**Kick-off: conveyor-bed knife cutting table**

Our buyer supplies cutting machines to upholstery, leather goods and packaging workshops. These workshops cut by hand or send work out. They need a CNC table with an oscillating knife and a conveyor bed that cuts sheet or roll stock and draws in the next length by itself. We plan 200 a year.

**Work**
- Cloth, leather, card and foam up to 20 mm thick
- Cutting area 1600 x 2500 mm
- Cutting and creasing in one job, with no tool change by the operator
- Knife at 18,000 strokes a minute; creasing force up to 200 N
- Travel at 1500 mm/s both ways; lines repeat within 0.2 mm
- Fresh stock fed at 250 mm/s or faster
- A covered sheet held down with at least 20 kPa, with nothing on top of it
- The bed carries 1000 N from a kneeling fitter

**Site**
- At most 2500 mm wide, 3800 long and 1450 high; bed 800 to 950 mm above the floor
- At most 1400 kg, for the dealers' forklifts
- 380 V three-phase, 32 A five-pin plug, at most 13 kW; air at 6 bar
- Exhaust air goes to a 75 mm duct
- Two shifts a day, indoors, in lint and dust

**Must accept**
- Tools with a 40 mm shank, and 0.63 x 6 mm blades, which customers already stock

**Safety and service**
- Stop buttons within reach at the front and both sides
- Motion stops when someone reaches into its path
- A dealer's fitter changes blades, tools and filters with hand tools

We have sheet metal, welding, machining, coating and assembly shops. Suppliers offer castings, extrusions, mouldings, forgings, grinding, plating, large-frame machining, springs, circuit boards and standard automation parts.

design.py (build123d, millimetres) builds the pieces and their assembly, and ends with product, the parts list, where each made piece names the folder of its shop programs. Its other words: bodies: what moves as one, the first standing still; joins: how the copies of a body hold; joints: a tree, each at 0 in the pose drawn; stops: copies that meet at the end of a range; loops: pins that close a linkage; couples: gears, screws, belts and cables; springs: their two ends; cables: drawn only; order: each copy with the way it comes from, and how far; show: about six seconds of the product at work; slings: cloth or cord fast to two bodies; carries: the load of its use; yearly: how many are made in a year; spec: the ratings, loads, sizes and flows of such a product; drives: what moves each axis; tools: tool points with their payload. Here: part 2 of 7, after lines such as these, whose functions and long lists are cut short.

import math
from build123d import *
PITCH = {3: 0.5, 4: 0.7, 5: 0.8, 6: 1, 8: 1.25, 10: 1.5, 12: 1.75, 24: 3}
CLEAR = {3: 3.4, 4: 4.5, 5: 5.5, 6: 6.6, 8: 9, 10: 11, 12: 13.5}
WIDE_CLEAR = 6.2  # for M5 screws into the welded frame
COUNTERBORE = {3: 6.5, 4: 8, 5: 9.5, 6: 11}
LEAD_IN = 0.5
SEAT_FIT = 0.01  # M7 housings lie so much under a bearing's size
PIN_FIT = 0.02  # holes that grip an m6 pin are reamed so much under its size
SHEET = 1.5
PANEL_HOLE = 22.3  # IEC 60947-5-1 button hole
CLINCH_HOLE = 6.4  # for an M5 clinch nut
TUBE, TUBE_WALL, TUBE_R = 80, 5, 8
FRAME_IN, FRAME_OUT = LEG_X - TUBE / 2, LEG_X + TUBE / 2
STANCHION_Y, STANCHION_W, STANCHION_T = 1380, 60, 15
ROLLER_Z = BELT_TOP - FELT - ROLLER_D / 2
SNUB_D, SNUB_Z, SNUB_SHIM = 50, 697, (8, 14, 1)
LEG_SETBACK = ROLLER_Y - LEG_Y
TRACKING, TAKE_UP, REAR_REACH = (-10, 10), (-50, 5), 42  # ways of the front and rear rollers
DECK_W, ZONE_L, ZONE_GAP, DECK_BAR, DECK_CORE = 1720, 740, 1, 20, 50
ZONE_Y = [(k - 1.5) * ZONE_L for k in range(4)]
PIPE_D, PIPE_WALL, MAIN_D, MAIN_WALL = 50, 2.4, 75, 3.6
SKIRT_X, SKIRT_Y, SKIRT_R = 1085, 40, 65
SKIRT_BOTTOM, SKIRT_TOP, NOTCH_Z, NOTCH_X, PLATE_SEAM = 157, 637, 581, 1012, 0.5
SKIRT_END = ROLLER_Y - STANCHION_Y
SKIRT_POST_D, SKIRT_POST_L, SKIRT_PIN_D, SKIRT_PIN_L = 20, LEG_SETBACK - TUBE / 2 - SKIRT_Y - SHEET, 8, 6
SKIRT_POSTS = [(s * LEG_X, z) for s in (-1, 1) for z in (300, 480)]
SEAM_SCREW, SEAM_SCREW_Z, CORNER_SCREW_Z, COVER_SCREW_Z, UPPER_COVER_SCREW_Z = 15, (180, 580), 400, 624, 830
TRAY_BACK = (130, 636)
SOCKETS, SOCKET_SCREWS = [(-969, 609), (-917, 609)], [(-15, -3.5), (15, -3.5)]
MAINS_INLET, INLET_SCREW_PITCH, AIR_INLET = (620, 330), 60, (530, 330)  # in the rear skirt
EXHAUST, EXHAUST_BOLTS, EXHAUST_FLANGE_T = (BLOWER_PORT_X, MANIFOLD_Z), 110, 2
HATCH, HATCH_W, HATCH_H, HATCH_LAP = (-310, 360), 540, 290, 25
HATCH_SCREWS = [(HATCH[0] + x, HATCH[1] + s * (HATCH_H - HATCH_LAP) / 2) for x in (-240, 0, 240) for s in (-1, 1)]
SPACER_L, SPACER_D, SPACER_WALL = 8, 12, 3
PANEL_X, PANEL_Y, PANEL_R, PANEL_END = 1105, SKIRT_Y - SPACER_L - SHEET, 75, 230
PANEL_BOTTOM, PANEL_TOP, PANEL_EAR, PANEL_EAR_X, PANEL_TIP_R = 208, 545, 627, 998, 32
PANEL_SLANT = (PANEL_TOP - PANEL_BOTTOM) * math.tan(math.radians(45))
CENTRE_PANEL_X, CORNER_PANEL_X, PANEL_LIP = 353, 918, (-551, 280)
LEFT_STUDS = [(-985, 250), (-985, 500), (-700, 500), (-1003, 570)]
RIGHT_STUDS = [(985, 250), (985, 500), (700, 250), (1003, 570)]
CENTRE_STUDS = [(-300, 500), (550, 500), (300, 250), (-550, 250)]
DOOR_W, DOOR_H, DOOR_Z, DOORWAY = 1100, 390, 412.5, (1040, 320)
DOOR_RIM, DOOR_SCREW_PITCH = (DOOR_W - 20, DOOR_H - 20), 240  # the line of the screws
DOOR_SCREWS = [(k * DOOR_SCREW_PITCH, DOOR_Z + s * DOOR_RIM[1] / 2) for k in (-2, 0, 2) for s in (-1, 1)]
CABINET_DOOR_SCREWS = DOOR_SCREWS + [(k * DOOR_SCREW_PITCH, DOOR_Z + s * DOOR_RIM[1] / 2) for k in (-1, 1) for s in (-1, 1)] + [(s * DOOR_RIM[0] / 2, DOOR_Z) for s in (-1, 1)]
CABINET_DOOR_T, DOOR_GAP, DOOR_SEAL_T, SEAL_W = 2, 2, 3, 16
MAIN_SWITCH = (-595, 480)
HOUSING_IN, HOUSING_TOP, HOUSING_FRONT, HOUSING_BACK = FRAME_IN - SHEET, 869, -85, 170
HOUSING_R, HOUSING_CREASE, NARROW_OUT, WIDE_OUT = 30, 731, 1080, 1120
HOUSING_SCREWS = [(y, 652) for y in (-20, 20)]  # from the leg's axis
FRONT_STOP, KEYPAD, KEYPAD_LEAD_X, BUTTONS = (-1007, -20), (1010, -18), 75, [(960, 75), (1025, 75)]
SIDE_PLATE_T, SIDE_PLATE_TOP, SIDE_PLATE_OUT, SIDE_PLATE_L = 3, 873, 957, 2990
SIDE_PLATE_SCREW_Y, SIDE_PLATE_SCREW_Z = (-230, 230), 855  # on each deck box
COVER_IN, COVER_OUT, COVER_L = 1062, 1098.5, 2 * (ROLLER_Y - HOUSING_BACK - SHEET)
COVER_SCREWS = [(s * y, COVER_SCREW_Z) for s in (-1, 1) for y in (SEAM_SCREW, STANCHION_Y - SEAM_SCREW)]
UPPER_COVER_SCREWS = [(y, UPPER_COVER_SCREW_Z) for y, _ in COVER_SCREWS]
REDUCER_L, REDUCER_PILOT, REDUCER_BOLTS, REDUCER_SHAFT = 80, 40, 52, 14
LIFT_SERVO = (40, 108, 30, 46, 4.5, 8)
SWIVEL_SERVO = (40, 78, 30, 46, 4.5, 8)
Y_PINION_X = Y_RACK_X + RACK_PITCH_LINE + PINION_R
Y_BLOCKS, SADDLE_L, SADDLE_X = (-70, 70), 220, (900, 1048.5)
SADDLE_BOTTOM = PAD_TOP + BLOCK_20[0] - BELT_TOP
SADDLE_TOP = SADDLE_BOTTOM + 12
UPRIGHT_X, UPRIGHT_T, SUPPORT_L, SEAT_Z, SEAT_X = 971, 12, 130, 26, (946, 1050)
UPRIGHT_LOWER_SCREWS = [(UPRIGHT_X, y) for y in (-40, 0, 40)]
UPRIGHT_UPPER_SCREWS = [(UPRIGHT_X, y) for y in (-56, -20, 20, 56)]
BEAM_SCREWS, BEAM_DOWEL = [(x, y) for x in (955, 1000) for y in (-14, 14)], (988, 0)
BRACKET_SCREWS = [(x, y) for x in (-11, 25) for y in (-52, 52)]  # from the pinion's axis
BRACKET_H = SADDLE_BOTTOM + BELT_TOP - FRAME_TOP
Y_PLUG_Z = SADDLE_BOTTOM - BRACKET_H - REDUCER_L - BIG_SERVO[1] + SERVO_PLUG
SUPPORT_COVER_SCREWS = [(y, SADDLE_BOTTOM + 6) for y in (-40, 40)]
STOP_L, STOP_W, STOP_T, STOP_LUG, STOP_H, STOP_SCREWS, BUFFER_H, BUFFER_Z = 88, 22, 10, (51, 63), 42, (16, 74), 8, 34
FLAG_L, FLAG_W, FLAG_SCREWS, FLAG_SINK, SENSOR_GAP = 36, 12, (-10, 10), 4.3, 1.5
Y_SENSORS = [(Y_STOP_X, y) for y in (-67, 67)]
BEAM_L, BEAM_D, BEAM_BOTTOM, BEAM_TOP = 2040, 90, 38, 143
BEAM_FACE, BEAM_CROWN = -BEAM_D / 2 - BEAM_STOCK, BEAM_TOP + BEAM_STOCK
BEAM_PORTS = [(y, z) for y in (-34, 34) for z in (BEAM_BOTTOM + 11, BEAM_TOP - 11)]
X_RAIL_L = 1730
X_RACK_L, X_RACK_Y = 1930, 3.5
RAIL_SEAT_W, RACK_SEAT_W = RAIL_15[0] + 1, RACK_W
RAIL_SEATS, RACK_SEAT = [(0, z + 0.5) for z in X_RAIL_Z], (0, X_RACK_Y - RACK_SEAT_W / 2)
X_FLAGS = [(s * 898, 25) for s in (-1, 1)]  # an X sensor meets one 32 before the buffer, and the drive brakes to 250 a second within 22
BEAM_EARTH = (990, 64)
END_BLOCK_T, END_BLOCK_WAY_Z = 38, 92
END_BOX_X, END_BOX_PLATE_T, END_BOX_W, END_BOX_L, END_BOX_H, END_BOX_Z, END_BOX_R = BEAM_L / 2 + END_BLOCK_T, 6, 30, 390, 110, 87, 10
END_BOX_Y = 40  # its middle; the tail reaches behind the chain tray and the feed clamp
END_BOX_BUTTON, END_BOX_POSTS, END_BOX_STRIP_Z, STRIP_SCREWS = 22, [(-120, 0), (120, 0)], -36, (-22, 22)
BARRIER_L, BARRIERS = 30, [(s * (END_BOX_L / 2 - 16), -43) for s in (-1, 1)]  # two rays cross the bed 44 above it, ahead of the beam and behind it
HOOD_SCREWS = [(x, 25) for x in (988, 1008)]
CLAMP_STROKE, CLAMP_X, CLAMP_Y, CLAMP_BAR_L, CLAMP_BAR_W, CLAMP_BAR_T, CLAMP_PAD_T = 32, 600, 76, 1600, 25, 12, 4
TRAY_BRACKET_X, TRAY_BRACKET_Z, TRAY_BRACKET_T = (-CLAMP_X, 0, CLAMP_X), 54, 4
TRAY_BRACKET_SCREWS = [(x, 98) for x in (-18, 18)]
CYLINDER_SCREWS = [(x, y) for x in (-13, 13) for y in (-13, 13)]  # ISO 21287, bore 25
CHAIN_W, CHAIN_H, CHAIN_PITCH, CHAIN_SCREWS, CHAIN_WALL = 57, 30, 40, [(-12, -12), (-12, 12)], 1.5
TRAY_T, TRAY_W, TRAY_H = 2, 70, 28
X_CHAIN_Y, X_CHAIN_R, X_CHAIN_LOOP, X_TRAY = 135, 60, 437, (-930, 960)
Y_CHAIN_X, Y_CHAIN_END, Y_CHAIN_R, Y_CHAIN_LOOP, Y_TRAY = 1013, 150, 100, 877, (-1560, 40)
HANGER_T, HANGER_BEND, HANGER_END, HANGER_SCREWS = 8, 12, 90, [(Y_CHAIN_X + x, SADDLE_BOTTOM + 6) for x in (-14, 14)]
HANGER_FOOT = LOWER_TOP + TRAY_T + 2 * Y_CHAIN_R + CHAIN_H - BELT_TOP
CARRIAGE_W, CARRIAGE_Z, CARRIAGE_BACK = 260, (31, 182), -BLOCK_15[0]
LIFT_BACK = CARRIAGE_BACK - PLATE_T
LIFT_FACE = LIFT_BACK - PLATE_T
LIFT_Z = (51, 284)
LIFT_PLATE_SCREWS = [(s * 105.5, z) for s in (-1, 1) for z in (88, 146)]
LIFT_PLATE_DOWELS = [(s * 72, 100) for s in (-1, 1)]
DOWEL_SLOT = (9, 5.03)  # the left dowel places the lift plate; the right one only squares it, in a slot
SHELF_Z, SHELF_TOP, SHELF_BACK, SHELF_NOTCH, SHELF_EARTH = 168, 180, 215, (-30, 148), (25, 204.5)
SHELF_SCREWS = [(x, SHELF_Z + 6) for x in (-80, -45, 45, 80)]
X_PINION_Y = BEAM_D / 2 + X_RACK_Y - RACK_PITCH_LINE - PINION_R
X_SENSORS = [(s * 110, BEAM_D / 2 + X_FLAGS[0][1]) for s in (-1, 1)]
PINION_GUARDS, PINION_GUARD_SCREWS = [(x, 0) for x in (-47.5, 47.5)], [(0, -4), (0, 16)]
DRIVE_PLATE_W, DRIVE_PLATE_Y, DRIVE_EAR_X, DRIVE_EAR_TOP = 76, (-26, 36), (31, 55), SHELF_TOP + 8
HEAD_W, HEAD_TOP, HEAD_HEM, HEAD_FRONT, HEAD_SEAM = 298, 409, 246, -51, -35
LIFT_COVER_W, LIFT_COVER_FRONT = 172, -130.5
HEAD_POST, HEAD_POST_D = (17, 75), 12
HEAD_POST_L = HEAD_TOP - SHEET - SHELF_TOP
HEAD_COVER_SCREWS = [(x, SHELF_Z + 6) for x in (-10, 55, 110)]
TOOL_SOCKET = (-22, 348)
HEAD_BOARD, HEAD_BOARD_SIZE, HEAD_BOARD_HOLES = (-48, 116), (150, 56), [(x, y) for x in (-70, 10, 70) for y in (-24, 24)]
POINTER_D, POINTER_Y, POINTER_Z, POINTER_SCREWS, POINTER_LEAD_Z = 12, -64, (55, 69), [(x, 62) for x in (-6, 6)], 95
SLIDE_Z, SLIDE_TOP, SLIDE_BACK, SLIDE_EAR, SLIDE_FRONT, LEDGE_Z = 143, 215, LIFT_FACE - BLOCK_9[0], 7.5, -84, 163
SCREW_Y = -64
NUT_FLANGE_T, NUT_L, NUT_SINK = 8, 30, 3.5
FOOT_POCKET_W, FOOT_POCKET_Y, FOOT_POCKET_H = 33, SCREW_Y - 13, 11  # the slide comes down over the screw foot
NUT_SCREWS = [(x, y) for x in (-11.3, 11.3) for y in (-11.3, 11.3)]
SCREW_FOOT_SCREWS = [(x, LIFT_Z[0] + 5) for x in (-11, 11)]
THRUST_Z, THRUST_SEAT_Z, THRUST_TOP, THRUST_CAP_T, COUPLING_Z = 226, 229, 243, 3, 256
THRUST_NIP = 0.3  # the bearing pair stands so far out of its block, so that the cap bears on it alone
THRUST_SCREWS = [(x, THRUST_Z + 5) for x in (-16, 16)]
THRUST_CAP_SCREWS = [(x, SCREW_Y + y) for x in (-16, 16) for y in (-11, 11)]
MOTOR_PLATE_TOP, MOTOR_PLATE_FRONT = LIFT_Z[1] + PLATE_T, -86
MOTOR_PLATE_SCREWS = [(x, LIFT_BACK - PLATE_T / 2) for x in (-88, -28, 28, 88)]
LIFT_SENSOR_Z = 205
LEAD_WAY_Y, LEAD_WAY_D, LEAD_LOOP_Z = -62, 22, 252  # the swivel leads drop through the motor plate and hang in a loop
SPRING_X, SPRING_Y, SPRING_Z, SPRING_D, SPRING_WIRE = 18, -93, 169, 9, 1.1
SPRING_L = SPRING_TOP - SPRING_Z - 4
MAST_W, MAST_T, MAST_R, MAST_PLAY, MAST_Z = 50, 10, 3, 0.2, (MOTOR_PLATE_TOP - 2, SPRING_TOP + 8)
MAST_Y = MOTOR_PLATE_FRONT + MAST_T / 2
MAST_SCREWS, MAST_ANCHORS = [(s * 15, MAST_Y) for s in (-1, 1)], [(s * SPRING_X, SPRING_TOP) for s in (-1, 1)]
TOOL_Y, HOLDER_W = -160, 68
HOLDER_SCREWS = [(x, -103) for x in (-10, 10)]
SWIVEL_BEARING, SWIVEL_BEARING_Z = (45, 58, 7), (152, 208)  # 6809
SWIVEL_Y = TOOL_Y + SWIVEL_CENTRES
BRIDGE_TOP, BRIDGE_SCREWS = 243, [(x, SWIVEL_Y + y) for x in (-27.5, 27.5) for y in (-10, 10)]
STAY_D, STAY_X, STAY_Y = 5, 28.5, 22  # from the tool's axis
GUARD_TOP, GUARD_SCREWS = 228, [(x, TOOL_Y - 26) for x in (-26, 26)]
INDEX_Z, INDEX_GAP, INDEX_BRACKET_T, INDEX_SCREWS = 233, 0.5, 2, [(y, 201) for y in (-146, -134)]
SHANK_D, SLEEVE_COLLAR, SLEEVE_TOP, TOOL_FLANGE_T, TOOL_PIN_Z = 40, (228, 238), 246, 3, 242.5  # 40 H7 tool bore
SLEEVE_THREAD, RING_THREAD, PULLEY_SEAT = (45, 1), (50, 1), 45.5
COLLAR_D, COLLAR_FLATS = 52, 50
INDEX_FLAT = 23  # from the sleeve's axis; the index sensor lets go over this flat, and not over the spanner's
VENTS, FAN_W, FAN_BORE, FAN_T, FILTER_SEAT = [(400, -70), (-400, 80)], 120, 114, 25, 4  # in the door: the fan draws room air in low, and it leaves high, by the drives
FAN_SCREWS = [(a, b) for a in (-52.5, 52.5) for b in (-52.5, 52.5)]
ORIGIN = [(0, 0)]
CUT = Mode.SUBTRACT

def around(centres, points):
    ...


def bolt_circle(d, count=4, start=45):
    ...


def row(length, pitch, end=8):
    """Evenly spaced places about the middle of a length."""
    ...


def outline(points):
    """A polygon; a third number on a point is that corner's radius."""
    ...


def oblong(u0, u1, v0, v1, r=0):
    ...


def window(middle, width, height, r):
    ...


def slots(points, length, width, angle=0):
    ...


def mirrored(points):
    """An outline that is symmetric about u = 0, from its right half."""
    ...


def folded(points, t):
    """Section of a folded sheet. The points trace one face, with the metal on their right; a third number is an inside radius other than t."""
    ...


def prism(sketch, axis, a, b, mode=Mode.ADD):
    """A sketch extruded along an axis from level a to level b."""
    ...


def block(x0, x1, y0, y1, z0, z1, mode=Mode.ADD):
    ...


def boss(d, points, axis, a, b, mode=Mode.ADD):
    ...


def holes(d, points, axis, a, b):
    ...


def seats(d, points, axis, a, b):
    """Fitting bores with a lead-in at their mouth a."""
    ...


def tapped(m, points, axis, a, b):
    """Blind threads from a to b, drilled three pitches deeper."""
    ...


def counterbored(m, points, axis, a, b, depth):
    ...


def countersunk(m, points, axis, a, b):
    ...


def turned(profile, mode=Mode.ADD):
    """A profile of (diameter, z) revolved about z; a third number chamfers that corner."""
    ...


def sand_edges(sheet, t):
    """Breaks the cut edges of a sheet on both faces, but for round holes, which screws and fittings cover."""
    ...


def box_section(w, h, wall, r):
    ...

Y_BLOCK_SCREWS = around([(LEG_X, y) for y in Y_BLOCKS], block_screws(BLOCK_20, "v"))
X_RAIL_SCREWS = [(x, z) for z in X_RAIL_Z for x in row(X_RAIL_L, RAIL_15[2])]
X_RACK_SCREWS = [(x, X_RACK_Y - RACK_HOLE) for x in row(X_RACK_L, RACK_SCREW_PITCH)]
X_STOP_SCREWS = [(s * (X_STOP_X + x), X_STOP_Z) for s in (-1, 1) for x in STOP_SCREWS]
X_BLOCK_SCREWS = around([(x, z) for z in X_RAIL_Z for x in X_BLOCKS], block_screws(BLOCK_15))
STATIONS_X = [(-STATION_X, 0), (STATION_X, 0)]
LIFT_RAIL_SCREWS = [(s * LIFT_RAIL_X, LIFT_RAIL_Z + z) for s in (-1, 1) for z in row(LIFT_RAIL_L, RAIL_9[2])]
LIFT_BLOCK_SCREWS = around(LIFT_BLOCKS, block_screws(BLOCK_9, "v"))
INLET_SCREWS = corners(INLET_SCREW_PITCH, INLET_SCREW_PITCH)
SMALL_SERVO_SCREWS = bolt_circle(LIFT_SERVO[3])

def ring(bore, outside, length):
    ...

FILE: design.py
# ---------------------------------------------------------------- Skirts, panels and housings


def end_skirt(notch, studs):
    """It comes off with its panels on it, by the screws in its two returns."""
    r = SKIRT_R - SHEET
    prism(folded([(SKIRT_X, SKIRT_END - 0.5), (SKIRT_X, SKIRT_Y, r), (-SKIRT_X, SKIRT_Y, r), (-SKIRT_X, SKIRT_END - 0.5)], SHEET), "z", SKIRT_BOTTOM, SKIRT_TOP)
    block(-notch, notch, 0, SKIRT_END, NOTCH_Z, SKIRT_TOP, CUT)
    holes(SKIRT_PIN_D + 2, SKIRT_POSTS, "y", SKIRT_Y, SKIRT_Y + SHEET)
    holes(WIDE_CLEAR, studs, "y", SKIRT_Y, SKIRT_Y + SHEET)
    holes(CLEAR[6], [(SKIRT_END - SEAM_SCREW, z) for z in (*SEAM_SCREW_Z, CORNER_SCREW_Z)], "x", -SKIRT_X, SKIRT_X)


def make_front_skirt(sanded=True):
    with BuildPart() as skirt:
        end_skirt(NOTCH_X, LEFT_STUDS + RIGHT_STUDS + CENTRE_STUDS)
        if sanded:
            sand_edges(skirt, SHEET)
    return skirt.part


def make_blank_plate():  # closes the front skirt's notch beside the tray
    with BuildPart() as plate:
        block(HOUSING_IN, NOTCH_X, SKIRT_Y, SKIRT_Y + SHEET, NOTCH_Z + PLATE_SEAM, SKIRT_TOP)
    return plate.part


def make_socket_plate():
    with BuildPart() as plate:
        block(-NOTCH_X, -HOUSING_IN, SKIRT_Y, SKIRT_Y + SHEET, NOTCH_Z + PLATE_SEAM, SKIRT_TOP)
        for x, z in SOCKETS:
            block(x - 9, x + 9, SKIRT_Y, SKIRT_Y + SHEET, z - 8.5, z + 8.5, CUT)
        holes(CLEAR[3], around(SOCKETS, SOCKET_SCREWS), "y", SKIRT_Y, SKIRT_Y + SHEET)
    return plate.part


def make_rear_skirt(sanded=True):
    with BuildPart() as skirt:
        end_skirt(HOUSING_IN, LEFT_STUDS + RIGHT_STUDS)
        holes(50, [MAINS_INLET], "y", SKIRT_Y, SKIRT_Y + SHEET)
        holes(MAIN_D + 1, [EXHAUST], "y", SKIRT_Y, SKIRT_Y + SHEET)
        holes(CLEAR[4], around([MAINS_INLET], INLET_SCREWS) + around([EXHAUST], bolt_circle(EXHAUST_BOLTS)), "y", SKIRT_Y, SKIRT_Y + SHEET)
        holes(16.3, [AIR_INLET], "y", SKIRT_Y, SKIRT_Y + SHEET)
        prism(window(HATCH, HATCH_W - 2 * HATCH_LAP, HATCH_H - 2 * HATCH_LAP, 15), "y", SKIRT_Y, SKIRT_Y + SHEET, CUT)
        holes(CLINCH_HOLE, HATCH_SCREWS, "y", SKIRT_Y, SKIRT_Y + SHEET)
        if sanded:
            sand_edges(skirt, SHEET)
    return skirt.part


def make_filter_hatch(sanded=True):  # the filter unscrews by its pipe and comes out here; the slots let room air to the blower's motor
    with BuildPart() as hatch:
        prism(window(HATCH, HATCH_W, HATCH_H, PANEL_TIP_R), "y", SKIRT_Y - SHEET, SKIRT_Y)
        prism(slots(around([HATCH], [(x, 0) for x in row(370, 25)]), 160, 6, 45), "y", SKIRT_Y - SHEET, SKIRT_Y, CUT)
        holes(CLEAR[5], HATCH_SCREWS, "y", SKIRT_Y - SHEET, SKIRT_Y)
        if sanded:
            sand_edges(hatch, SHEET)
    return hatch.part


def make_tray():  # sheds offcuts from under the roller
    back = SKIRT_Y + SHEET
    with BuildPart() as tray:
        prism(folded([(back, NOTCH_Z - 20), (back, NOTCH_Z + 1), TRAY_BACK], SHEET), "x", -HOUSING_IN, HOUSING_IN)
    return tray.part


def make_tray_cheek():
    back = SKIRT_Y + SHEET
    with BuildPart() as cheek:
        prism(outline([(back, NOTCH_Z - 20), (TRAY_BACK[0], TRAY_BACK[1] - 12), TRAY_BACK, (back, TRAY_BACK[1])]), "x", 0, SHEET)
    return cheek.part


def side_skirt(screws):
    half = STANCHION_Y / 2
    block(-SHEET, 0, 0.5 - half, half - 0.5, SKIRT_BOTTOM, SKIRT_TOP)
    prism(window((0, DOOR_Z), *DOORWAY, 15), "x", -SHEET, 0, CUT)
    holes(CLEAR[6], [(s * (half - SEAM_SCREW), z) for s in (-1, 1) for z in (*SEAM_SCREW_Z, COVER_SCREW_Z)], "x", -SHEET, 0)
    holes(CLINCH_HOLE, screws, "x", -SHEET, 0)


def make_side_skirt(sanded=True):
    with BuildPart() as skirt:
        side_skirt(DOOR_SCREWS)
        if sanded:
            sand_edges(skirt, SHEET)
    return skirt.part


def make_cabinet_skirt(sanded=True):
    with BuildPart() as skirt:
        side_skirt(CABINET_DOOR_SCREWS)
        holes(PANEL_HOLE, [MAIN_SWITCH], "x", -SHEET, 0)
        if sanded:
            sand_edges(skirt, SHEET)
    return skirt.part


def make_side_door(sanded=True):
    with BuildPart() as door:
        prism(window((0, DOOR_Z), DOOR_W, DOOR_H, PANEL_TIP_R), "x", 0, SHEET)
        prism(slots([(s * 350 + y, DOOR_Z) for s in (-1, 1) for y in row(170, 25)], 160, 6, 45), "x", 0, SHEET, CUT)
        holes(CLEAR[5], DOOR_SCREWS, "x", 0, SHEET)
        if sanded:
            sand_edges(door, SHEET)
    return door.part


def make_cabinet_door(sanded=True):  # closed but for its two filters
    vents = around([(0, DOOR_Z)], VENTS)
    with BuildPart() as door:
        prism(window((0, DOOR_Z), DOOR_W, DOOR_H, PANEL_TIP_R), "x", 0, CABINET_DOOR_T)
        holes(FAN_BORE, vents, "x", 0, CABINET_DOOR_T)
        holes(CLEAR[4], around(vents, FAN_SCREWS), "x", 0, CABINET_DOOR_T)
        holes(CLEAR[5], CABINET_DOOR_SCREWS, "x", 0, CABINET_DOOR_T)
        if sanded:
            sand_edges(door, CABINET_DOOR_T)
    return door.part


def make_door_seal():  # a strip laid along the screws and punched for them; the door squeezes it by a third
    with BuildPart() as seal:
        prism(Pos(0, DOOR_Z) * box_section(DOOR_RIM[0] + SEAL_W, DOOR_RIM[1] + SEAL_W, SEAL_W, 30), "x", 0, DOOR_SEAL_T)
        holes(6, CABINET_DOOR_SCREWS, "x", 0, DOOR_SEAL_T)
    return seal.part


def corner_panel(side, tip, sanded):
    """A blue panel that wraps a corner; tip is the slanted end of its outline on the front."""
    path = [(side * PANEL_X, PANEL_END), (side * PANEL_X, PANEL_Y, PANEL_R - SHEET), (side * 500, PANEL_Y)]
    beyond = side * (PANEL_X + 10)
    with BuildPart() as panel:
        prism(folded(path[::side], SHEET), "z", PANEL_BOTTOM - 10, PANEL_EAR + 10)
        prism(outline([(beyond, PANEL_BOTTOM), (beyond, PANEL_EAR), (side * PANEL_EAR_X, PANEL_EAR), (side * PANEL_EAR_X, PANEL_TOP), *tip]), "y", 0, PANEL_END + 10, Mode.INTERSECT)
        holes(CLEAR[6], [(SKIRT_END - SEAM_SCREW, CORNER_SCREW_Z)], "x", side * SKIRT_X, beyond)
        holes(12, [(SKIRT_END - SEAM_SCREW, SEAM_SCREW_Z[1])], "x", side * SKIRT_X, beyond)  # lets the skirt's upper screw through
        if sanded:
            sand_edges(panel, SHEET)
    return panel.part


def make_left_panel(sanded=True):
    return corner_panel(-1, [(PANEL_SLANT - CORNER_PANEL_X, PANEL_TOP, PANEL_TIP_R), (-CORNER_PANEL_X, PANEL_BOTTOM)], sanded)


def make_right_panel(sanded=True):
    return corner_panel(1, [(CORNER_PANEL_X, PANEL_TOP), (CORNER_PANEL_X - PANEL_SLANT, PANEL_BOTTOM, PANEL_TIP_R)], sanded)


def make_centre_panel(sanded=True):
    tip = CENTRE_PANEL_X + PANEL_SLANT
    with BuildPart() as panel:
        prism(outline([(-CENTRE_PANEL_X, PANEL_TOP), (tip, PANEL_TOP, PANEL_TIP_R), (CENTRE_PANEL_X, PANEL_BOTTOM), (-tip, PANEL_BOTTOM, PANEL_TIP_R)]), "y", PANEL_Y, PANEL_Y + SHEET)
        prism(folded([(SKIRT_Y - 0.5, PANEL_BOTTOM - 4), (PANEL_Y, PANEL_BOTTOM - 4), (PANEL_Y, PANEL_BOTTOM + 5)], SHEET), "x", *PANEL_LIP)
        if sanded:
            sand_edges(panel, SHEET)
    return panel.part


def housing_wrap(x0, x1, front=HOUSING_FRONT):
    path = [(LEG_SETBACK - TUBE / 2 - 5, SKIRT_TOP), (SKIRT_Y, SKIRT_TOP), (front, HOUSING_CREASE), (front, HOUSING_TOP, HOUSING_R - SHEET), (HOUSING_BACK, HOUSING_TOP)]
    prism(folded(path, SHEET), "x", x0, x1)


def make_left_housing():
    with BuildPart() as housing:
        housing_wrap(SHEET - NARROW_OUT, -FRAME_IN)
        holes(PANEL_HOLE, [FRONT_STOP], "z", HOUSING_TOP, HOUSING_TOP - SHEET)
    return housing.part


def make_right_housing():
    with BuildPart() as housing:
        housing_wrap(FRAME_IN, WIDE_OUT - SHEET)
        holes(PANEL_HOLE, [*BUTTONS, (KEYPAD[0] + KEYPAD_LEAD_X, KEYPAD[1])], "z", HOUSING_TOP, HOUSING_TOP - SHEET)
    return housing.part


def make_rear_housing():
    with BuildPart() as housing:
        housing_wrap(0, NARROW_OUT - SHEET - FRAME_IN, HOUSING_FRONT - REAR_REACH)
    return housing.part


def housing_cheek(reach):
    front = HOUSING_FRONT - reach
    prism(outline([(HOUSING_BACK, SKIRT_TOP), (SKIRT_Y, SKIRT_TOP, 2 * SHEET), (front, HOUSING_CREASE, 2 * SHEET), (front, HOUSING_TOP, HOUSING_R), (HOUSING_BACK, HOUSING_TOP)]), "x", 0, SHEET)


def make_outer_cheek(reach=0):
    with BuildPart() as cheek:
        housing_cheek(reach)
    return cheek.part


def make_rear_outer_cheek():
    return make_outer_cheek(REAR_REACH)


def make_inner_cheek(reach=0):  # slotted to slide over the roller's shaft and the deck bearer
    with BuildPart() as cheek:
        housing_cheek(reach)
        prism(slots([(60 - reach / 2, ROLLER_Z)], 180 + reach, 36), "x", 0, SHEET, CUT)
        prism(oblong(LEG_SETBACK - TUBE / 2 - 5, HOUSING_BACK + 10, SNUB_Z - 12, ROLLER_Z + 22, 5), "x", 0, SHEET, CUT)
        holes(CLEAR[5], around([(LEG_SETBACK, 0)], HOUSING_SCREWS), "x", 0, SHEET)
    return cheek.part


def make_rear_inner_cheek():
    return make_inner_cheek(REAR_REACH)


def make_side_plate(sanded=True):  # the polished strip beside the belt, over the Y rail
    with BuildPart() as plate:
        prism(folded([(DECK_W / 2, SIDE_PLATE_TOP - 30), (DECK_W / 2, SIDE_PLATE_TOP), (SIDE_PLATE_OUT, SIDE_PLATE_TOP)], SIDE_PLATE_T), "y", -SIDE_PLATE_L / 2, SIDE_PLATE_L / 2)
        holes(CLEAR[5], [(zone + y, SIDE_PLATE_SCREW_Z) for zone in ZONE_Y for y in SIDE_PLATE_SCREW_Y], "x", DECK_W / 2, DECK_W / 2 + SIDE_PLATE_T)
        if sanded:
            sand_edges(plate, SIDE_PLATE_T)
    return plate.part


def side_cover(side, sanded):
    """Half of the cover outside a Y rail; it laps the skirt, and is screwed to two stanchions through spacers."""
    path = [(COVER_IN, HOUSING_TOP - 20), (COVER_IN, HOUSING_TOP), (COVER_OUT, HOUSING_TOP), (COVER_OUT, COVER_SCREW_Z - 12)]
    with BuildPart() as cover:
        prism(folded(path, SHEET), "y", side * 0.25, side * COVER_L / 2)
        holes(CLEAR[6], [(y, z) for y, z in COVER_SCREWS + UPPER_COVER_SCREWS if y * side > 0], "x", COVER_OUT, COVER_OUT - SHEET)
        if sanded:
            sand_edges(cover, SHEET)
    return cover.part


def make_left_hand_side_cover(sanded=True):
    return side_cover(-1, sanded)


def make_right_hand_side_cover(sanded=True):
    return side_cover(1, sanded)


def make_upper_cover_spacer():
    return ring(SPACER_D - 2 * SPACER_WALL, SPACER_D, COVER_OUT - SKIRT_X)


def make_corner_spacer():
    return ring(SPACER_D - 2 * SPACER_WALL, SPACER_D, PANEL_X - SHEET - SKIRT_X)


def make_side_cover_cap():
    with BuildPart() as cap:
        prism(oblong(COVER_IN, COVER_OUT, SKIRT_TOP + 3, HOUSING_TOP, 2 * SHEET), "y", 0, SHEET)
    return cap.part


# ---------------------------------------------------------------- Gantry


def beam_section():
    """The extrusion: one void, and a screw port in each corner."""
    with BuildSketch() as section:
        add(oblong(BEAM_FACE, BEAM_D / 2, BEAM_BOTTOM, BEAM_CROWN, 1.5))
        add(oblong(12 - BEAM_D / 2, BEAM_D / 2 - 10, BEAM_BOTTOM + 10, BEAM_TOP - 10, 16), mode=CUT)
        with Locations(*BEAM_PORTS):
            Circle(2.5, mode=CUT)
    return section.sketch


def make_beam():
    both = lambda points: [(s * x, y) for s in (-1, 1) for x, y in points]
    with BuildPart() as beam:
        prism(beam_section(), "x", -BEAM_L / 2, BEAM_L / 2)
        prism(slots(RAIL_SEATS, X_RAIL_L + RAIL_SEAT_W, RAIL_SEAT_W), "y", BEAM_FACE, -BEAM_D / 2, CUT)
        prism(slots([RACK_SEAT], X_RACK_L + RACK_SEAT_W, RACK_SEAT_W), "z", BEAM_CROWN, BEAM_TOP, CUT)
        for s in (-1, 1):
            holes(6, BEAM_PORTS, "x", s * BEAM_L / 2, s * (BEAM_L / 2 - 18))
        holes(4, X_RAIL_SCREWS, "y", -BEAM_D / 2, -BEAM_D / 2 + 8)
        holes(4 - PITCH[4], X_RAIL_SCREWS, "y", -BEAM_D / 2, 0)
        holes(6, X_STOP_SCREWS, "y", BEAM_FACE, 0)
        holes(6, around([(x, 0) for x in TRAY_BRACKET_X], TRAY_BRACKET_SCREWS), "y", BEAM_D / 2, 0)
        holes(5, [BEAM_EARTH], "y", BEAM_D / 2, BEAM_D / 2 - 14)
        holes(5, X_RACK_SCREWS + HOOD_SCREWS, "z", BEAM_CROWN, BEAM_TOP - 20)
        holes(4, around(X_FLAGS, [(x, 0) for x in FLAG_SCREWS]), "z", BEAM_CROWN, BEAM_TOP - 20)
        holes(6, both(BEAM_SCREWS), "z", BEAM_BOTTOM, BEAM_BOTTOM + 20)
        holes(8, both([BEAM_DOWEL]), "z", BEAM_BOTTOM, BEAM_BOTTOM + 20)
    return beam.part


def make_saddle():  # rides on the two Y blocks
    with BuildPart() as saddle:
        prism(oblong(*SADDLE_X, -SADDLE_L / 2, SADDLE_L / 2, 3), "z", SADDLE_BOTTOM, SADDLE_TOP)
        counterbored(5, Y_BLOCK_SCREWS, "z", SADDLE_TOP, SADDLE_BOTTOM, 5.3)
        counterbored(6, UPRIGHT_LOWER_SCREWS, "z", SADDLE_BOTTOM, SADDLE_TOP, 6.5)
        holes(6, around([(Y_PINION_X, 0)], BRACKET_SCREWS), "z", SADDLE_TOP, SADDLE_BOTTOM)
        holes(8, Y_SENSORS, "z", SADDLE_TOP, SADDLE_BOTTOM)  # M8 x 1
        tapped(4, SUPPORT_COVER_SCREWS, "x", SADDLE_X[1], SADDLE_X[1] - 10)
        tapped(5, HANGER_SCREWS, "y", SADDLE_L / 2, SADDLE_L / 2 - 14)
    return saddle.part


def make_upright():
    with BuildPart() as upright:
        block(UPRIGHT_X - UPRIGHT_T / 2, UPRIGHT_X + UPRIGHT_T / 2, -SUPPORT_L / 2, SUPPORT_L / 2, SADDLE_TOP, SEAT_Z)
        tapped(6, UPRIGHT_LOWER_SCREWS, "z", SADDLE_TOP, SADDLE_TOP + 17)
        tapped(6, UPRIGHT_UPPER_SCREWS, "z", SEAT_Z, SEAT_Z - 17)
    return upright.part


def make_beam_seat():
    with BuildPart() as seat:
        prism(oblong(*SEAT_X, -SUPPORT_L / 2, SUPPORT_L / 2, 3), "z", SEAT_Z, BEAM_BOTTOM)
        counterbored(6, UPRIGHT_UPPER_SCREWS, "z", BEAM_BOTTOM, SEAT_Z, 6.5)
        counterbored(6, BEAM_SCREWS, "z", SEAT_Z, BEAM_BOTTOM, 6.5)
        seats(8 - PIN_FIT, [BEAM_DOWEL], "z", BEAM_BOTTOM, SEAT_Z)
    return seat.part


def make_support_cover(sanded=True):
    inner, outer, half = UPRIGHT_X + UPRIGHT_T / 2 + 0.5, SADDLE_X[1] + SHEET, SUPPORT_L / 2
    with BuildPart() as cover:
        prism(folded([(inner, half), (outer, half), (outer, -half), (inner, -half)], SHEET), "z", SADDLE_TOP + 0.5, SEAT_Z - 0.5)
        block(SADDLE_X[1], outer, 10 - half, half - 10, SADDLE_BOTTOM - 2, SADDLE_TOP + 0.5)
        holes(CLEAR[4], SUPPORT_COVER_SCREWS, "x", SADDLE_X[1], outer)
        if sanded:
            sand_edges(cover, SHEET)
    return cover.part


def make_drive_bracket():  # hangs the reducer under the saddle and guards the pinion; wide holes set the backlash
    with BuildPart() as bracket:
        block(-27, 35, -62, 62, 0, 11)
        block(-20, 35, -62, 62, 11, BRACKET_H)
        prism(oblong(-40, 28, -42, 42, 10), "z", 11, BRACKET_H, CUT)
        seats(REDUCER_PILOT, ORIGIN, "z", 0, 11)
        counterbored(5, bolt_circle(REDUCER_BOLTS), "z", 11, 0, 5.3)
        holes(7.5, BRACKET_SCREWS, "z", BRACKET_H, 0)
    return bracket.part


def make_pinion_washer():
    with BuildPart() as washer:
        turned([(0, 0), (20, 0, 0.3), (20, 4.5, LEAD_IN), (0, 4.5)])
        countersunk(5, ORIGIN, "z", 4.5, 0)
    return washer.part

def make_end_stop():
    with BuildPart() as stop:
        block(0, STOP_L, -STOP_W / 2, STOP_W / 2, 0, STOP_T)
        block(*STOP_LUG, -STOP_W / 2, STOP_W / 2, STOP_T, STOP_H)
        counterbored(6, [(x, 0) for x in STOP_SCREWS], "z", STOP_T, 0, 6)
        holes(4, [(0, BUFFER_Z)], "x", *STOP_LUG)
    return stop.part


def make_limit_flag():
    with BuildPart() as flag:
        block(-FLAG_L / 2, FLAG_L / 2, -FLAG_W / 2, FLAG_W / 2, 0, STOP_T)
        counterbored(4, [(x, 0) for x in FLAG_SCREWS], "z", STOP_T, 0, FLAG_SINK)
    return flag.part


def make_end_block():  # caps the beam and lets the cables into it
    with BuildPart() as cap:
        prism(oblong(BEAM_FACE, BEAM_D / 2, BEAM_BOTTOM, BEAM_TOP + 3, 3), "x", 0, END_BLOCK_T)
        prism(oblong(-28, 28, BEAM_BOTTOM + 20, BEAM_TOP - 20, 10), "x", 0, END_BLOCK_T, CUT)
        holes(CLEAR[6], BEAM_PORTS, "x", 0, END_BLOCK_T)
        holes(24, [(END_BLOCK_T / 2, END_BLOCK_WAY_Z)], "y", BEAM_D / 2, 0)
    return cap.part


def make_end_box_plate():  # y from the middle of the beam
    middle = [(END_BOX_Y, 0)]
    with BuildPart() as plate:
        prism(oblong(END_BOX_Y - END_BOX_L / 2, END_BOX_Y + END_BOX_L / 2, -END_BOX_H / 2, END_BOX_H / 2, END_BOX_R), "x", 0, END_BOX_PLATE_T)
        holes(CLEAR[6], around([(0, -END_BOX_Z)], BEAM_PORTS), "x", 0, END_BOX_PLATE_T)
        holes(44, [(0, 4)], "x", 0, END_BOX_PLATE_T)
        holes(4, around(middle, END_BOX_POSTS), "x", 0, END_BOX_PLATE_T)
        holes(12, around(middle, BARRIERS), "x", 0, END_BOX_PLATE_T)  # M12 x 1
        holes(3, [(y, END_BOX_STRIP_Z) for y in STRIP_SCREWS], "x", 0, END_BOX_PLATE_T)
    return plate.part


def make_end_box_band():  # two make the rim of a box: stop buttons in the upper, reset buttons in the lower
    half, r = END_BOX_L / 2, END_BOX_R - SHEET
    with BuildPart() as band:
        prism(folded([(-half, 0.1), (-half, END_BOX_H / 2, r), (half, END_BOX_H / 2, r), (half, 0.1)], SHEET), "x", 0, END_BOX_W)
        holes(PANEL_HOLE, [(END_BOX_W / 2, END_BOX_BUTTON)], "y", -half, half)
    return band.part


def make_end_box_lid(sanded=True):
    with BuildPart() as lid:
        prism(oblong(-END_BOX_L / 2, END_BOX_L / 2, -END_BOX_H / 2, END_BOX_H / 2, END_BOX_R), "x", 0, SHEET)
        holes(CLEAR[4], END_BOX_POSTS, "x", 0, SHEET)
        if sanded:
            sand_edges(lid, SHEET)
    return lid.part


def make_cable_hood(sanded=True):  # covers the cables that rise behind the right end of the beam
    top = BEAM_CROWN + SPACER_L + SHEET
    with BuildPart() as hood:
        prism(folded([(5, top), (175, top), (175, 0)], SHEET), "x", 978, END_BOX_X - 2)
        holes(CLEAR[5], HOOD_SCREWS, "z", top, top - SHEET)
        if sanded:
            sand_edges(hood, SHEET)
    return hood.part


def make_chain_hanger():  # takes the moving end of the Y chain
    rear = SADDLE_L / 2 + HANGER_T
    with BuildPart() as hanger:
        prism(folded([(rear, SADDLE_TOP + 4), (rear, HANGER_FOOT, HANGER_BEND), (rear - 55, HANGER_FOOT)], HANGER_T), "x", Y_CHAIN_X - 23, Y_CHAIN_X + 23)
        holes(CLEAR[5], HANGER_SCREWS, "y", rear, rear - HANGER_T)
        holes(24, [(Y_PINION_X, Y_PLUG_Z)], "y", rear, rear - HANGER_T)
        holes(4, [(Y_CHAIN_X + across, HANGER_END + along) for along, across in CHAIN_SCREWS], "z", HANGER_FOOT, HANGER_FOOT + HANGER_T)
    return hanger.part


def make_tray_bracket():  # carries the X chain's tray and a clamp cylinder
    with BuildPart() as bracket:
        prism(folded([(X_CHAIN_Y + TRAY_W / 2, TRAY_BRACKET_Z), (BEAM_D / 2, TRAY_BRACKET_Z), (BEAM_D / 2, 112)], TRAY_BRACKET_T), "x", -30, 30)
        holes(CLEAR[6], TRAY_BRACKET_SCREWS, "y", BEAM_D / 2, BEAM_D / 2 + TRAY_BRACKET_T)
        holes(CLEAR[5], around([(0, CLAMP_Y)], CYLINDER_SCREWS), "z", TRAY_BRACKET_Z, TRAY_BRACKET_Z + TRAY_BRACKET_T)
        holes(14, [(0, CLAMP_Y)], "z", TRAY_BRACKET_Z, TRAY_BRACKET_Z + TRAY_BRACKET_T)
        holes(5, around([(0, X_CHAIN_Y)], CHAIN_SCREWS), "z", TRAY_BRACKET_Z, TRAY_BRACKET_Z + TRAY_BRACKET_T)
    return bracket.part


def make_clamp_bar():
    with BuildPart() as bar:
        block(-CLAMP_BAR_L / 2, CLAMP_BAR_L / 2, -CLAMP_BAR_W / 2, CLAMP_BAR_W / 2, 0, CLAMP_BAR_T)
        countersunk(6, [(s * CLAMP_X, 0) for s in (-1, 1)], "z", 0, CLAMP_BAR_T)
    return bar.part


def make_clamp_pad():
    with BuildPart() as pad:
        prism(oblong(-75, 75, -CLAMP_BAR_W / 2, CLAMP_BAR_W / 2, 3), "z", 0, CLAMP_PAD_T)
    return pad.part


# ---------------------------------------------------------------- Head


def make_carriage_plate():
    with BuildPart() as plate:
        block(-CARRIAGE_W / 2, CARRIAGE_W / 2, LIFT_BACK, CARRIAGE_BACK, *CARRIAGE_Z)
        counterbored(4, X_BLOCK_SCREWS, "y", LIFT_BACK, CARRIAGE_BACK, 4.3)
        counterbored(5, SHELF_SCREWS, "y", LIFT_BACK, CARRIAGE_BACK, 5.3)
        holes(6, LIFT_PLATE_SCREWS, "y", LIFT_BACK, CARRIAGE_BACK)
        seats(5 - PIN_FIT, LIFT_PLATE_DOWELS, "y", LIFT_BACK, CARRIAGE_BACK)
        holes(CLEAR[5], [(0, POINTER_LEAD_Z)], "y", LIFT_BACK, CARRIAGE_BACK)
    return plate.part


def make_carriage_shelf():  # carries the X drive, the cover and the chain, whose loop comes up through the notch
    half, bay, (notch_x, notch_y) = CARRIAGE_W / 2, DRIVE_PLATE_W / 2, SHELF_NOTCH
    with BuildPart() as shelf:
        prism(outline([(-half, CARRIAGE_BACK), *mirrored([(-bay, CARRIAGE_BACK), (-bay, DRIVE_PLATE_Y[1] + 11, 10)]),
                       (half, CARRIAGE_BACK), (half, SHELF_BACK), (notch_x, SHELF_BACK), (notch_x, notch_y, 10), (-half, notch_y)]), "z", SHELF_Z, SHELF_TOP)
        for window in ((-115, -55, -5, 50), (55, 115, -5, 50), (45, 115, 90, 200)):
            prism(oblong(*window, 10), "z", SHELF_Z, SHELF_TOP, CUT)
        holes(8, X_SENSORS, "z", SHELF_TOP, SHELF_Z)  # M8 x 1
        holes(4, around([(0, BEAM_D / 2 + X_CHAIN_Y)], CHAIN_SCREWS), "z", SHELF_TOP, SHELF_Z)
        holes(3, around([HEAD_BOARD], HEAD_BOARD_HOLES), "z", SHELF_TOP, SHELF_Z)
        holes(CLEAR[5], around(PINION_GUARDS, PINION_GUARD_SCREWS), "z", SHELF_TOP, SHELF_Z)
        holes(5, [SHELF_EARTH], "z", SHELF_TOP, SHELF_Z)
        holes(CLEAR[5], [HEAD_POST], "z", SHELF_TOP, SHELF_Z)
        tapped(5, SHELF_SCREWS, "y", CARRIAGE_BACK, CARRIAGE_BACK + 14)
        tapped(4, HEAD_COVER_SCREWS, "y", SHELF_BACK, SHELF_BACK - 10)
    return shelf.part


def make_x_drive_plate():  # carries the X reducer and slides in the shelf's bay; wide holes set the backlash
    half, (inner, outer), axis = DRIVE_PLATE_W / 2 - 0.05, DRIVE_EAR_X, [(0, X_PINION_Y)]
    with BuildPart() as plate:
        block(-half, half, *DRIVE_PLATE_Y, SHELF_Z, SHELF_TOP)
        for s in (-1, 1):
            block(s * inner, s * outer, *DRIVE_PLATE_Y, SHELF_TOP, DRIVE_EAR_TOP)
        seats(REDUCER_PILOT, axis, "z", SHELF_TOP, SHELF_Z)
        counterbored(5, around(axis, bolt_circle(REDUCER_BOLTS)), "z", SHELF_Z, SHELF_TOP, 6.3)
        holes(CLEAR[6], around(PINION_GUARDS, PINION_GUARD_SCREWS), "z", DRIVE_EAR_TOP, SHELF_TOP)
    return plate.part


def make_pinion_guard():  # shuts the gap between shelf and beam beside the X pinion, and is the nut of the drive plate's screws
    with BuildPart() as guard:
        block(-6, 6, CARRIAGE_BACK + 1, 24, SHELF_Z - 20, SHELF_Z)
        tapped(5, PINION_GUARD_SCREWS, "z", SHELF_Z, SHELF_Z - 15)
    return guard.part


def make_lift_plate():
    bottom, top = LIFT_Z
    with BuildPart() as plate:
        prism(outline(mirrored([(116.5, bottom), (116.5, 155), (102, 155, 5), (102, 180), (96, 180, 5), (96, top)])), "y", LIFT_FACE, LIFT_BACK)
        prism(oblong(-21, 21, 182, 266, 5), "y", LIFT_FACE, LIFT_BACK, CUT)
        counterbored(6, LIFT_PLATE_SCREWS, "y", LIFT_FACE, LIFT_BACK, 3)
        holes(3, around(STATIONS_X, LIFT_RAIL_SCREWS), "y", LIFT_FACE, LIFT_BACK)
        holes(8, around(STATIONS_X, [(0, LIFT_SENSOR_Z)]), "y", LIFT_FACE, LIFT_BACK)  # M8 x 1
        counterbored(3, around(STATIONS_X, SCREW_FOOT_SCREWS) + POINTER_SCREWS, "y", LIFT_BACK, LIFT_FACE, 4)
        holes(CLEAR[5], around(STATIONS_X, THRUST_SCREWS) + [(0, POINTER_LEAD_Z)], "y", LIFT_BACK, LIFT_FACE)
        seats(5, LIFT_PLATE_DOWELS[:1], "y", LIFT_BACK, LIFT_FACE)
        prism(slots(LIFT_PLATE_DOWELS[1:], *DOWEL_SLOT), "y", LIFT_BACK, LIFT_FACE, CUT)
        chamfer(plate.edges(Select.LAST).group_by(Axis.Y)[-1], LEAD_IN)
        tapped(4, MOTOR_PLATE_SCREWS, "z", top, top - 12)
    return plate.part


def make_motor_plate():  # both lift servos stand on it, and the spring mast in a seat between them
    screws = around(STATIONS_X, [(0, SCREW_Y)])
    with BuildPart() as plate:
        prism(outline(mirrored([(96, LIFT_BACK), (96, LIFT_FACE), (82, LIFT_FACE, 5), (82, MOTOR_PLATE_FRONT)])), "z", LIFT_Z[1], MOTOR_PLATE_TOP)
        prism(window((0, MOTOR_PLATE_FRONT), MAST_W + 2 * MAST_PLAY, 2 * (MAST_T + MAST_PLAY), MAST_R + MAST_PLAY), "z", MAST_Z[0], MOTOR_PLATE_TOP, CUT)
        seats(LIFT_SERVO[2], screws, "z", MOTOR_PLATE_TOP, LIFT_Z[1])
        seats(LEAD_WAY_D, [(0, LEAD_WAY_Y)], "z", MOTOR_PLATE_TOP, LIFT_Z[1])
        holes(4, around(screws, SMALL_SERVO_SCREWS), "z", MOTOR_PLATE_TOP, LIFT_Z[1])
        holes(CLEAR[4], MOTOR_PLATE_SCREWS + MAST_SCREWS, "z", MOTOR_PLATE_TOP, LIFT_Z[1])
    return plate.part


def make_spring_mast():  # holds the lift springs just under the lid, so that the stroke is a small share of their length
    with BuildPart() as mast:
        prism(window((0, MAST_Y), MAST_W, MAST_T, MAST_R), "z", *MAST_Z)
        tapped(4, MAST_SCREWS, "z", MAST_Z[0], MAST_Z[0] + 14)
        holes(4, MAST_ANCHORS, "y", MOTOR_PLATE_FRONT, MOTOR_PLATE_FRONT + MAST_T)
    return mast.part


def make_thrust_block():  # two 708 angular contact bearings, back to back
    top = THRUST_TOP - THRUST_NIP
    with BuildPart() as housing:
        block(-21, 21, SCREW_Y - 16, LIFT_FACE, THRUST_Z, top)
        holes(18, [(0, SCREW_Y)], "z", top, THRUST_Z)
        seats(22 - SEAT_FIT, [(0, SCREW_Y)], "z", top, THRUST_SEAT_Z)
        tapped(3, THRUST_CAP_SCREWS, "z", top, top - 6)
        tapped(5, THRUST_SCREWS, "y", LIFT_FACE, LIFT_FACE - 12)
    return housing.part


def make_thrust_cap():  # clamps the outer rings
    with BuildPart() as cap:
        prism(oblong(-21, 21, SCREW_Y - 15.5, SCREW_Y + 15.5, 3), "z", THRUST_TOP, THRUST_TOP + THRUST_CAP_T)
        holes(19, [(0, SCREW_Y)], "z", THRUST_TOP, THRUST_TOP + THRUST_CAP_T)
        holes(CLEAR[3], THRUST_CAP_SCREWS, "z", THRUST_TOP, THRUST_TOP + THRUST_CAP_T)
    return cap.part


def make_screw_foot():  # a 686 bearing steadies the ball screw
    bottom = LIFT_Z[0]
    with BuildPart() as foot:
        prism(outline(mirrored([(16, LIFT_FACE), (16, SCREW_Y - 12, 4)])), "z", bottom - 1, bottom + 9)
        holes(10, [(0, SCREW_Y)], "z", bottom + 9, bottom - 1)
        seats(13 - SEAT_FIT, [(0, SCREW_Y)], "z", bottom + 9, bottom + 2)
        tapped(3, SCREW_FOOT_SCREWS, "y", LIFT_FACE, LIFT_FACE - 8)
    return foot.part


def make_lift_slide():
    with BuildPart() as slide:
        prism(outline(mirrored([(41, SLIDE_Z), (43, SLIDE_Z + 9), (43, SLIDE_TOP)])), "y", SLIDE_BACK - SLIDE_EAR, SLIDE_BACK)
        block(-20, 20, SLIDE_FRONT, LIFT_FACE - 1.5, SLIDE_Z, SLIDE_TOP)
        block(-20, 20, -118, SLIDE_FRONT, SLIDE_Z, LEDGE_Z)
        holes(CLEAR[3], LIFT_BLOCK_SCREWS, "y", SLIDE_BACK, SLIDE_BACK - SLIDE_EAR)
        holes(14, [(0, SCREW_Y)], "z", SLIDE_Z, SLIDE_TOP)
        seats(24, [(0, SCREW_Y)], "z", SLIDE_TOP, SLIDE_TOP - NUT_L - 2)  # ball nut
        tapped(3, around([(0, SCREW_Y)], NUT_SCREWS), "z", SLIDE_TOP, SLIDE_TOP - 8)
        prism(outline(mirrored([(FOOT_POCKET_W / 2, LIFT_FACE), (FOOT_POCKET_W / 2, FOOT_POCKET_Y, 5)])), "z", SLIDE_Z, SLIDE_Z + FOOT_POCKET_H, CUT)
        counterbored(6, HOLDER_SCREWS, "z", SLIDE_Z, LEDGE_Z, 6.5)
    return slide.part


def make_tool_holder():
    half, axis = HOLDER_W / 2, [(0, TOOL_Y)]
    with BuildPart() as holder:
        prism(outline(mirrored([(half, SLIDE_FRONT), (half, TOOL_Y - half, 12)])), "z", SLIDE_Z, SLIDE_TOP)
        block(-half, half, -119, SLIDE_FRONT, SLIDE_Z, LEDGE_Z, CUT)
        holes(54, axis, "z", SLIDE_TOP, SLIDE_Z)
        seats(SWIVEL_BEARING[1] - SEAT_FIT, axis, "z", SLIDE_TOP, SWIVEL_BEARING_Z[1])
        seats(SWIVEL_BEARING[1] - SEAT_FIT, axis, "z", SLIDE_Z, SWIVEL_BEARING_Z[0] + SWIVEL_BEARING[2])
        prism(oblong(-19, 19, -124, -90, 9), "z", 186, SLIDE_TOP, CUT)  # lightening pocket
        tapped(6, HOLDER_SCREWS, "z", LEDGE_Z, LEDGE_Z + 14)
        tapped(4, BRIDGE_SCREWS, "z", SLIDE_TOP, SLIDE_TOP - 10)
        tapped(3, GUARD_SCREWS, "z", SLIDE_TOP, SLIDE_TOP - 8)
        seats(STAY_D - 0.03, [(s * STAY_X, TOOL_Y + STAY_Y) for s in (-1, 1)], "z", SLIDE_TOP, SLIDE_TOP - 11)
        for s in (-1, 1):
            tapped(4, [(SPRING_Y, SPRING_Z)], "x", s * half, s * (half - 10))
            tapped(3, INDEX_SCREWS, "x", s * half, s * (half - 5.5))
    return holder.part


def make_belt_guard():  # shields the sleeve's pulley and belt, and slides off forward
    half = HOLDER_W / 2
    with BuildPart() as guard:
        prism(outline(mirrored([(half - 0.5, TOOL_Y + STAY_Y - 4), (half - 0.5, TOOL_Y - half, 12)])), "z", SLIDE_TOP, GUARD_TOP)
        prism(slots([(0, TOOL_Y + half)], HOLDER_W + 56, 56, 90), "z", SLIDE_TOP, GUARD_TOP, CUT)
        block(-half, half, TOOL_Y - 9, TOOL_Y + half, INDEX_Z - 8, GUARD_TOP, CUT)  # passes under the index sensor
        countersunk(3, GUARD_SCREWS, "z", GUARD_TOP, SLIDE_TOP)
    return guard.part


def make_motor_bridge():  # the swivel servo stands on it, over the belt; wide holes set the belt's tension
    with BuildPart() as bridge:
        block(-33, 33, SWIVEL_Y - 20, SWIVEL_Y + 20, SLIDE_TOP, BRIDGE_TOP)
        block(-22, 22, SWIVEL_Y - 20, SWIVEL_Y + 20, SLIDE_TOP, BRIDGE_TOP - 8, CUT)
        seats(SWIVEL_SERVO[2], [(0, SWIVEL_Y)], "z", BRIDGE_TOP, BRIDGE_TOP - 8)
        holes(4, around([(0, SWIVEL_Y)], SMALL_SERVO_SCREWS), "z", BRIDGE_TOP, BRIDGE_TOP - 8)
        holes(5, BRIDGE_SCREWS, "z", BRIDGE_TOP, SLIDE_TOP)
        holes(COUNTERBORE[4], BRIDGE_SCREWS, "z", BRIDGE_TOP, BRIDGE_TOP - 6)
    return bridge.part


def index_bracket(side):
    x = side * HOLDER_W / 2
    with BuildPart() as bracket:
        prism(folded([(x, TOOL_Y - 10), (x, -124), (side * 61, -124)][::side], INDEX_BRACKET_T), "z", 196, HEAD_HEM - 1)
        holes(CLEAR[3], INDEX_SCREWS, "x", x, x + INDEX_BRACKET_T * side)
        holes(8.3, [(TOOL_Y, INDEX_Z)], "x", x, x + INDEX_BRACKET_T * side)
    return bracket.part


def make_left_index_bracket():
    return index_bracket(-1)


def make_right_index_bracket():
    return index_bracket(1)


def make_sleeve():  # 40 H7 bore and pin notch for the tool, a knurled seat for the pulley, a deep flat for the index sensor, two shallow ones for a spanner
    low, high = SLEEVE_COLLAR
    seat, bottom = SWIVEL_BEARING[0], SLIDE_Z + 1
    with BuildPart() as sleeve:
        turned([(SHANK_D, bottom, LEAD_IN), (seat, bottom, 0.7), (seat, SLIDE_TOP + 0.5), (PULLEY_SEAT, SLIDE_TOP + 1.5), (PULLEY_SEAT, low), (COLLAR_D, low, LEAD_IN), (COLLAR_D, high, LEAD_IN),
                (48.4, high), (48.4, high + 2), (RING_THREAD[0], high + 2), (RING_THREAD[0], SLEEVE_TOP, 0.7), (SHANK_D, SLEEVE_TOP, LEAD_IN)])
        block(-1.55, 1.55, 15, 30, TOOL_PIN_Z - 2, SLEEVE_TOP, CUT)
        block(-COLLAR_D / 2, COLLAR_D / 2, INDEX_FLAT, COLLAR_D, low, high, CUT)
        for s in (-1, 1):
            block(s * COLLAR_FLATS / 2, s * COLLAR_D, -10, 10, low, high, CUT)
    return sleeve.part


def make_sleeve_nut():  # preloads the swivel bearings; two holes take the pin spanner
    with BuildPart() as nut:
        turned([(SLEEVE_THREAD[0], 0, 0.3), (56, 0, LEAD_IN), (56, 6.5, LEAD_IN), (49, 6.5), (49, 7.5), (SLEEVE_THREAD[0], 7.5, 0.3)])
        holes(2.5, bolt_circle(51, 2, 0), "z", 0, 4)
    return nut.part


def make_ring_nut():  # knurled; draws the tool's flange down on the sleeve
    lip = SLEEVE_TOP + TOOL_FLANGE_T
    with BuildPart() as nut:
        turned([(RING_THREAD[0], 240, LEAD_IN), (55, 240, 1), (55, lip + 2.5, 1), (41, lip + 2.5, LEAD_IN), (41, lip), (50.6, lip), (50.6, lip - 2.5), (RING_THREAD[0], lip - 2.5)])
    return nut.part


def make_lift_spring():
    return ring(SPRING_D - 2 * SPRING_WIRE, SPRING_D, SPRING_L)


def make_pointer_clamp():
    with BuildPart() as clamp:
        prism(outline(mirrored([(11, LIFT_FACE), (11, POINTER_Y - 11, 3)])), "z", *POINTER_Z)
        seats(POINTER_D + 0.1, [(0, POINTER_Y)], "z", *POINTER_Z[::-1])
        tapped(3, POINTER_SCREWS, "y", LIFT_FACE, LIFT_FACE - 7)
        holes(3, [(POINTER_Y, sum(POINTER_Z) / 2)], "x", 11, 0)
    return clamp.part


def make_head_post():  # holds the top of the cover
    with BuildPart() as post:
        boss(HEAD_POST_D, ORIGIN, "z", 0, HEAD_POST_L)
        tapped(5, ORIGIN, "z", 0, 12)
        tapped(5, ORIGIN, "z", HEAD_POST_L, HEAD_POST_L - 12)
    return post.part


def make_head_cover():
    half, rear, top = HEAD_W / 2, SHELF_BACK + SHEET, HEAD_TOP - SHEET
    chain = BEAM_D / 2 + X_CHAIN_Y
    with BuildPart() as cover:
        prism(folded([(-half, HEAD_SEAM), (-half, rear), (half, rear), (half, HEAD_SEAM)], SHEET), "z", SHELF_TOP - 2, top)
        block(-half, SHEET - half, chain - 30, chain + 30, SHELF_Z, SHELF_TOP + CHAIN_H + 4, CUT)
        block(-22, 122, SHELF_BACK, rear, SHELF_Z - 1, SHELF_TOP)
        holes(CLEAR[4], HEAD_COVER_SCREWS, "y", SHELF_BACK, rear)
        holes(16.3, [TOOL_SOCKET], "x", -half, half)
        prism(slots([(x, 340) for x in row(200, 20)], 70, 5, 90), "y", SHELF_BACK, rear, CUT)  # vents
    return cover.part


def make_lift_cover():
    with BuildPart() as cover:
        prism(folded(mirrored([(HEAD_W / 2, HEAD_SEAM), (HEAD_W / 2, HEAD_FRONT), (LIFT_COVER_W / 2, HEAD_FRONT), (LIFT_COVER_W / 2, LIFT_COVER_FRONT)]), SHEET), "z", HEAD_HEM, HEAD_TOP - SHEET)
    return cover.part


def make_head_lid():
    r = 2 * SHEET
    with BuildPart() as lid:
        prism(outline(mirrored([(LIFT_COVER_W / 2, LIFT_COVER_FRONT, r), (LIFT_COVER_W / 2, HEAD_FRONT), (HEAD_W / 2, HEAD_FRONT, r), (HEAD_W / 2, SHELF_BACK + SHEET, r)])), "z", HEAD_TOP - SHEET, HEAD_TOP)
        holes(CLEAR[5], [HEAD_POST], "z", HEAD_TOP, HEAD_TOP - SHEET)
    return lid.part


# ---------------------------------------------------------------- Tools


def tool_shank(bottom, neck):
    """The 40 f7 shank and its flange, in to the diameter of what stands on it."""
    top = SLEEVE_TOP + TOOL_FLANGE_T
    return [(SHANK_D - 0.04, bottom, LEAD_IN), (SHANK_D - 0.04, SLEEVE_TOP), (47, SLEEVE_TOP, 0.3), (47, top, 0.3), (neck, top)]
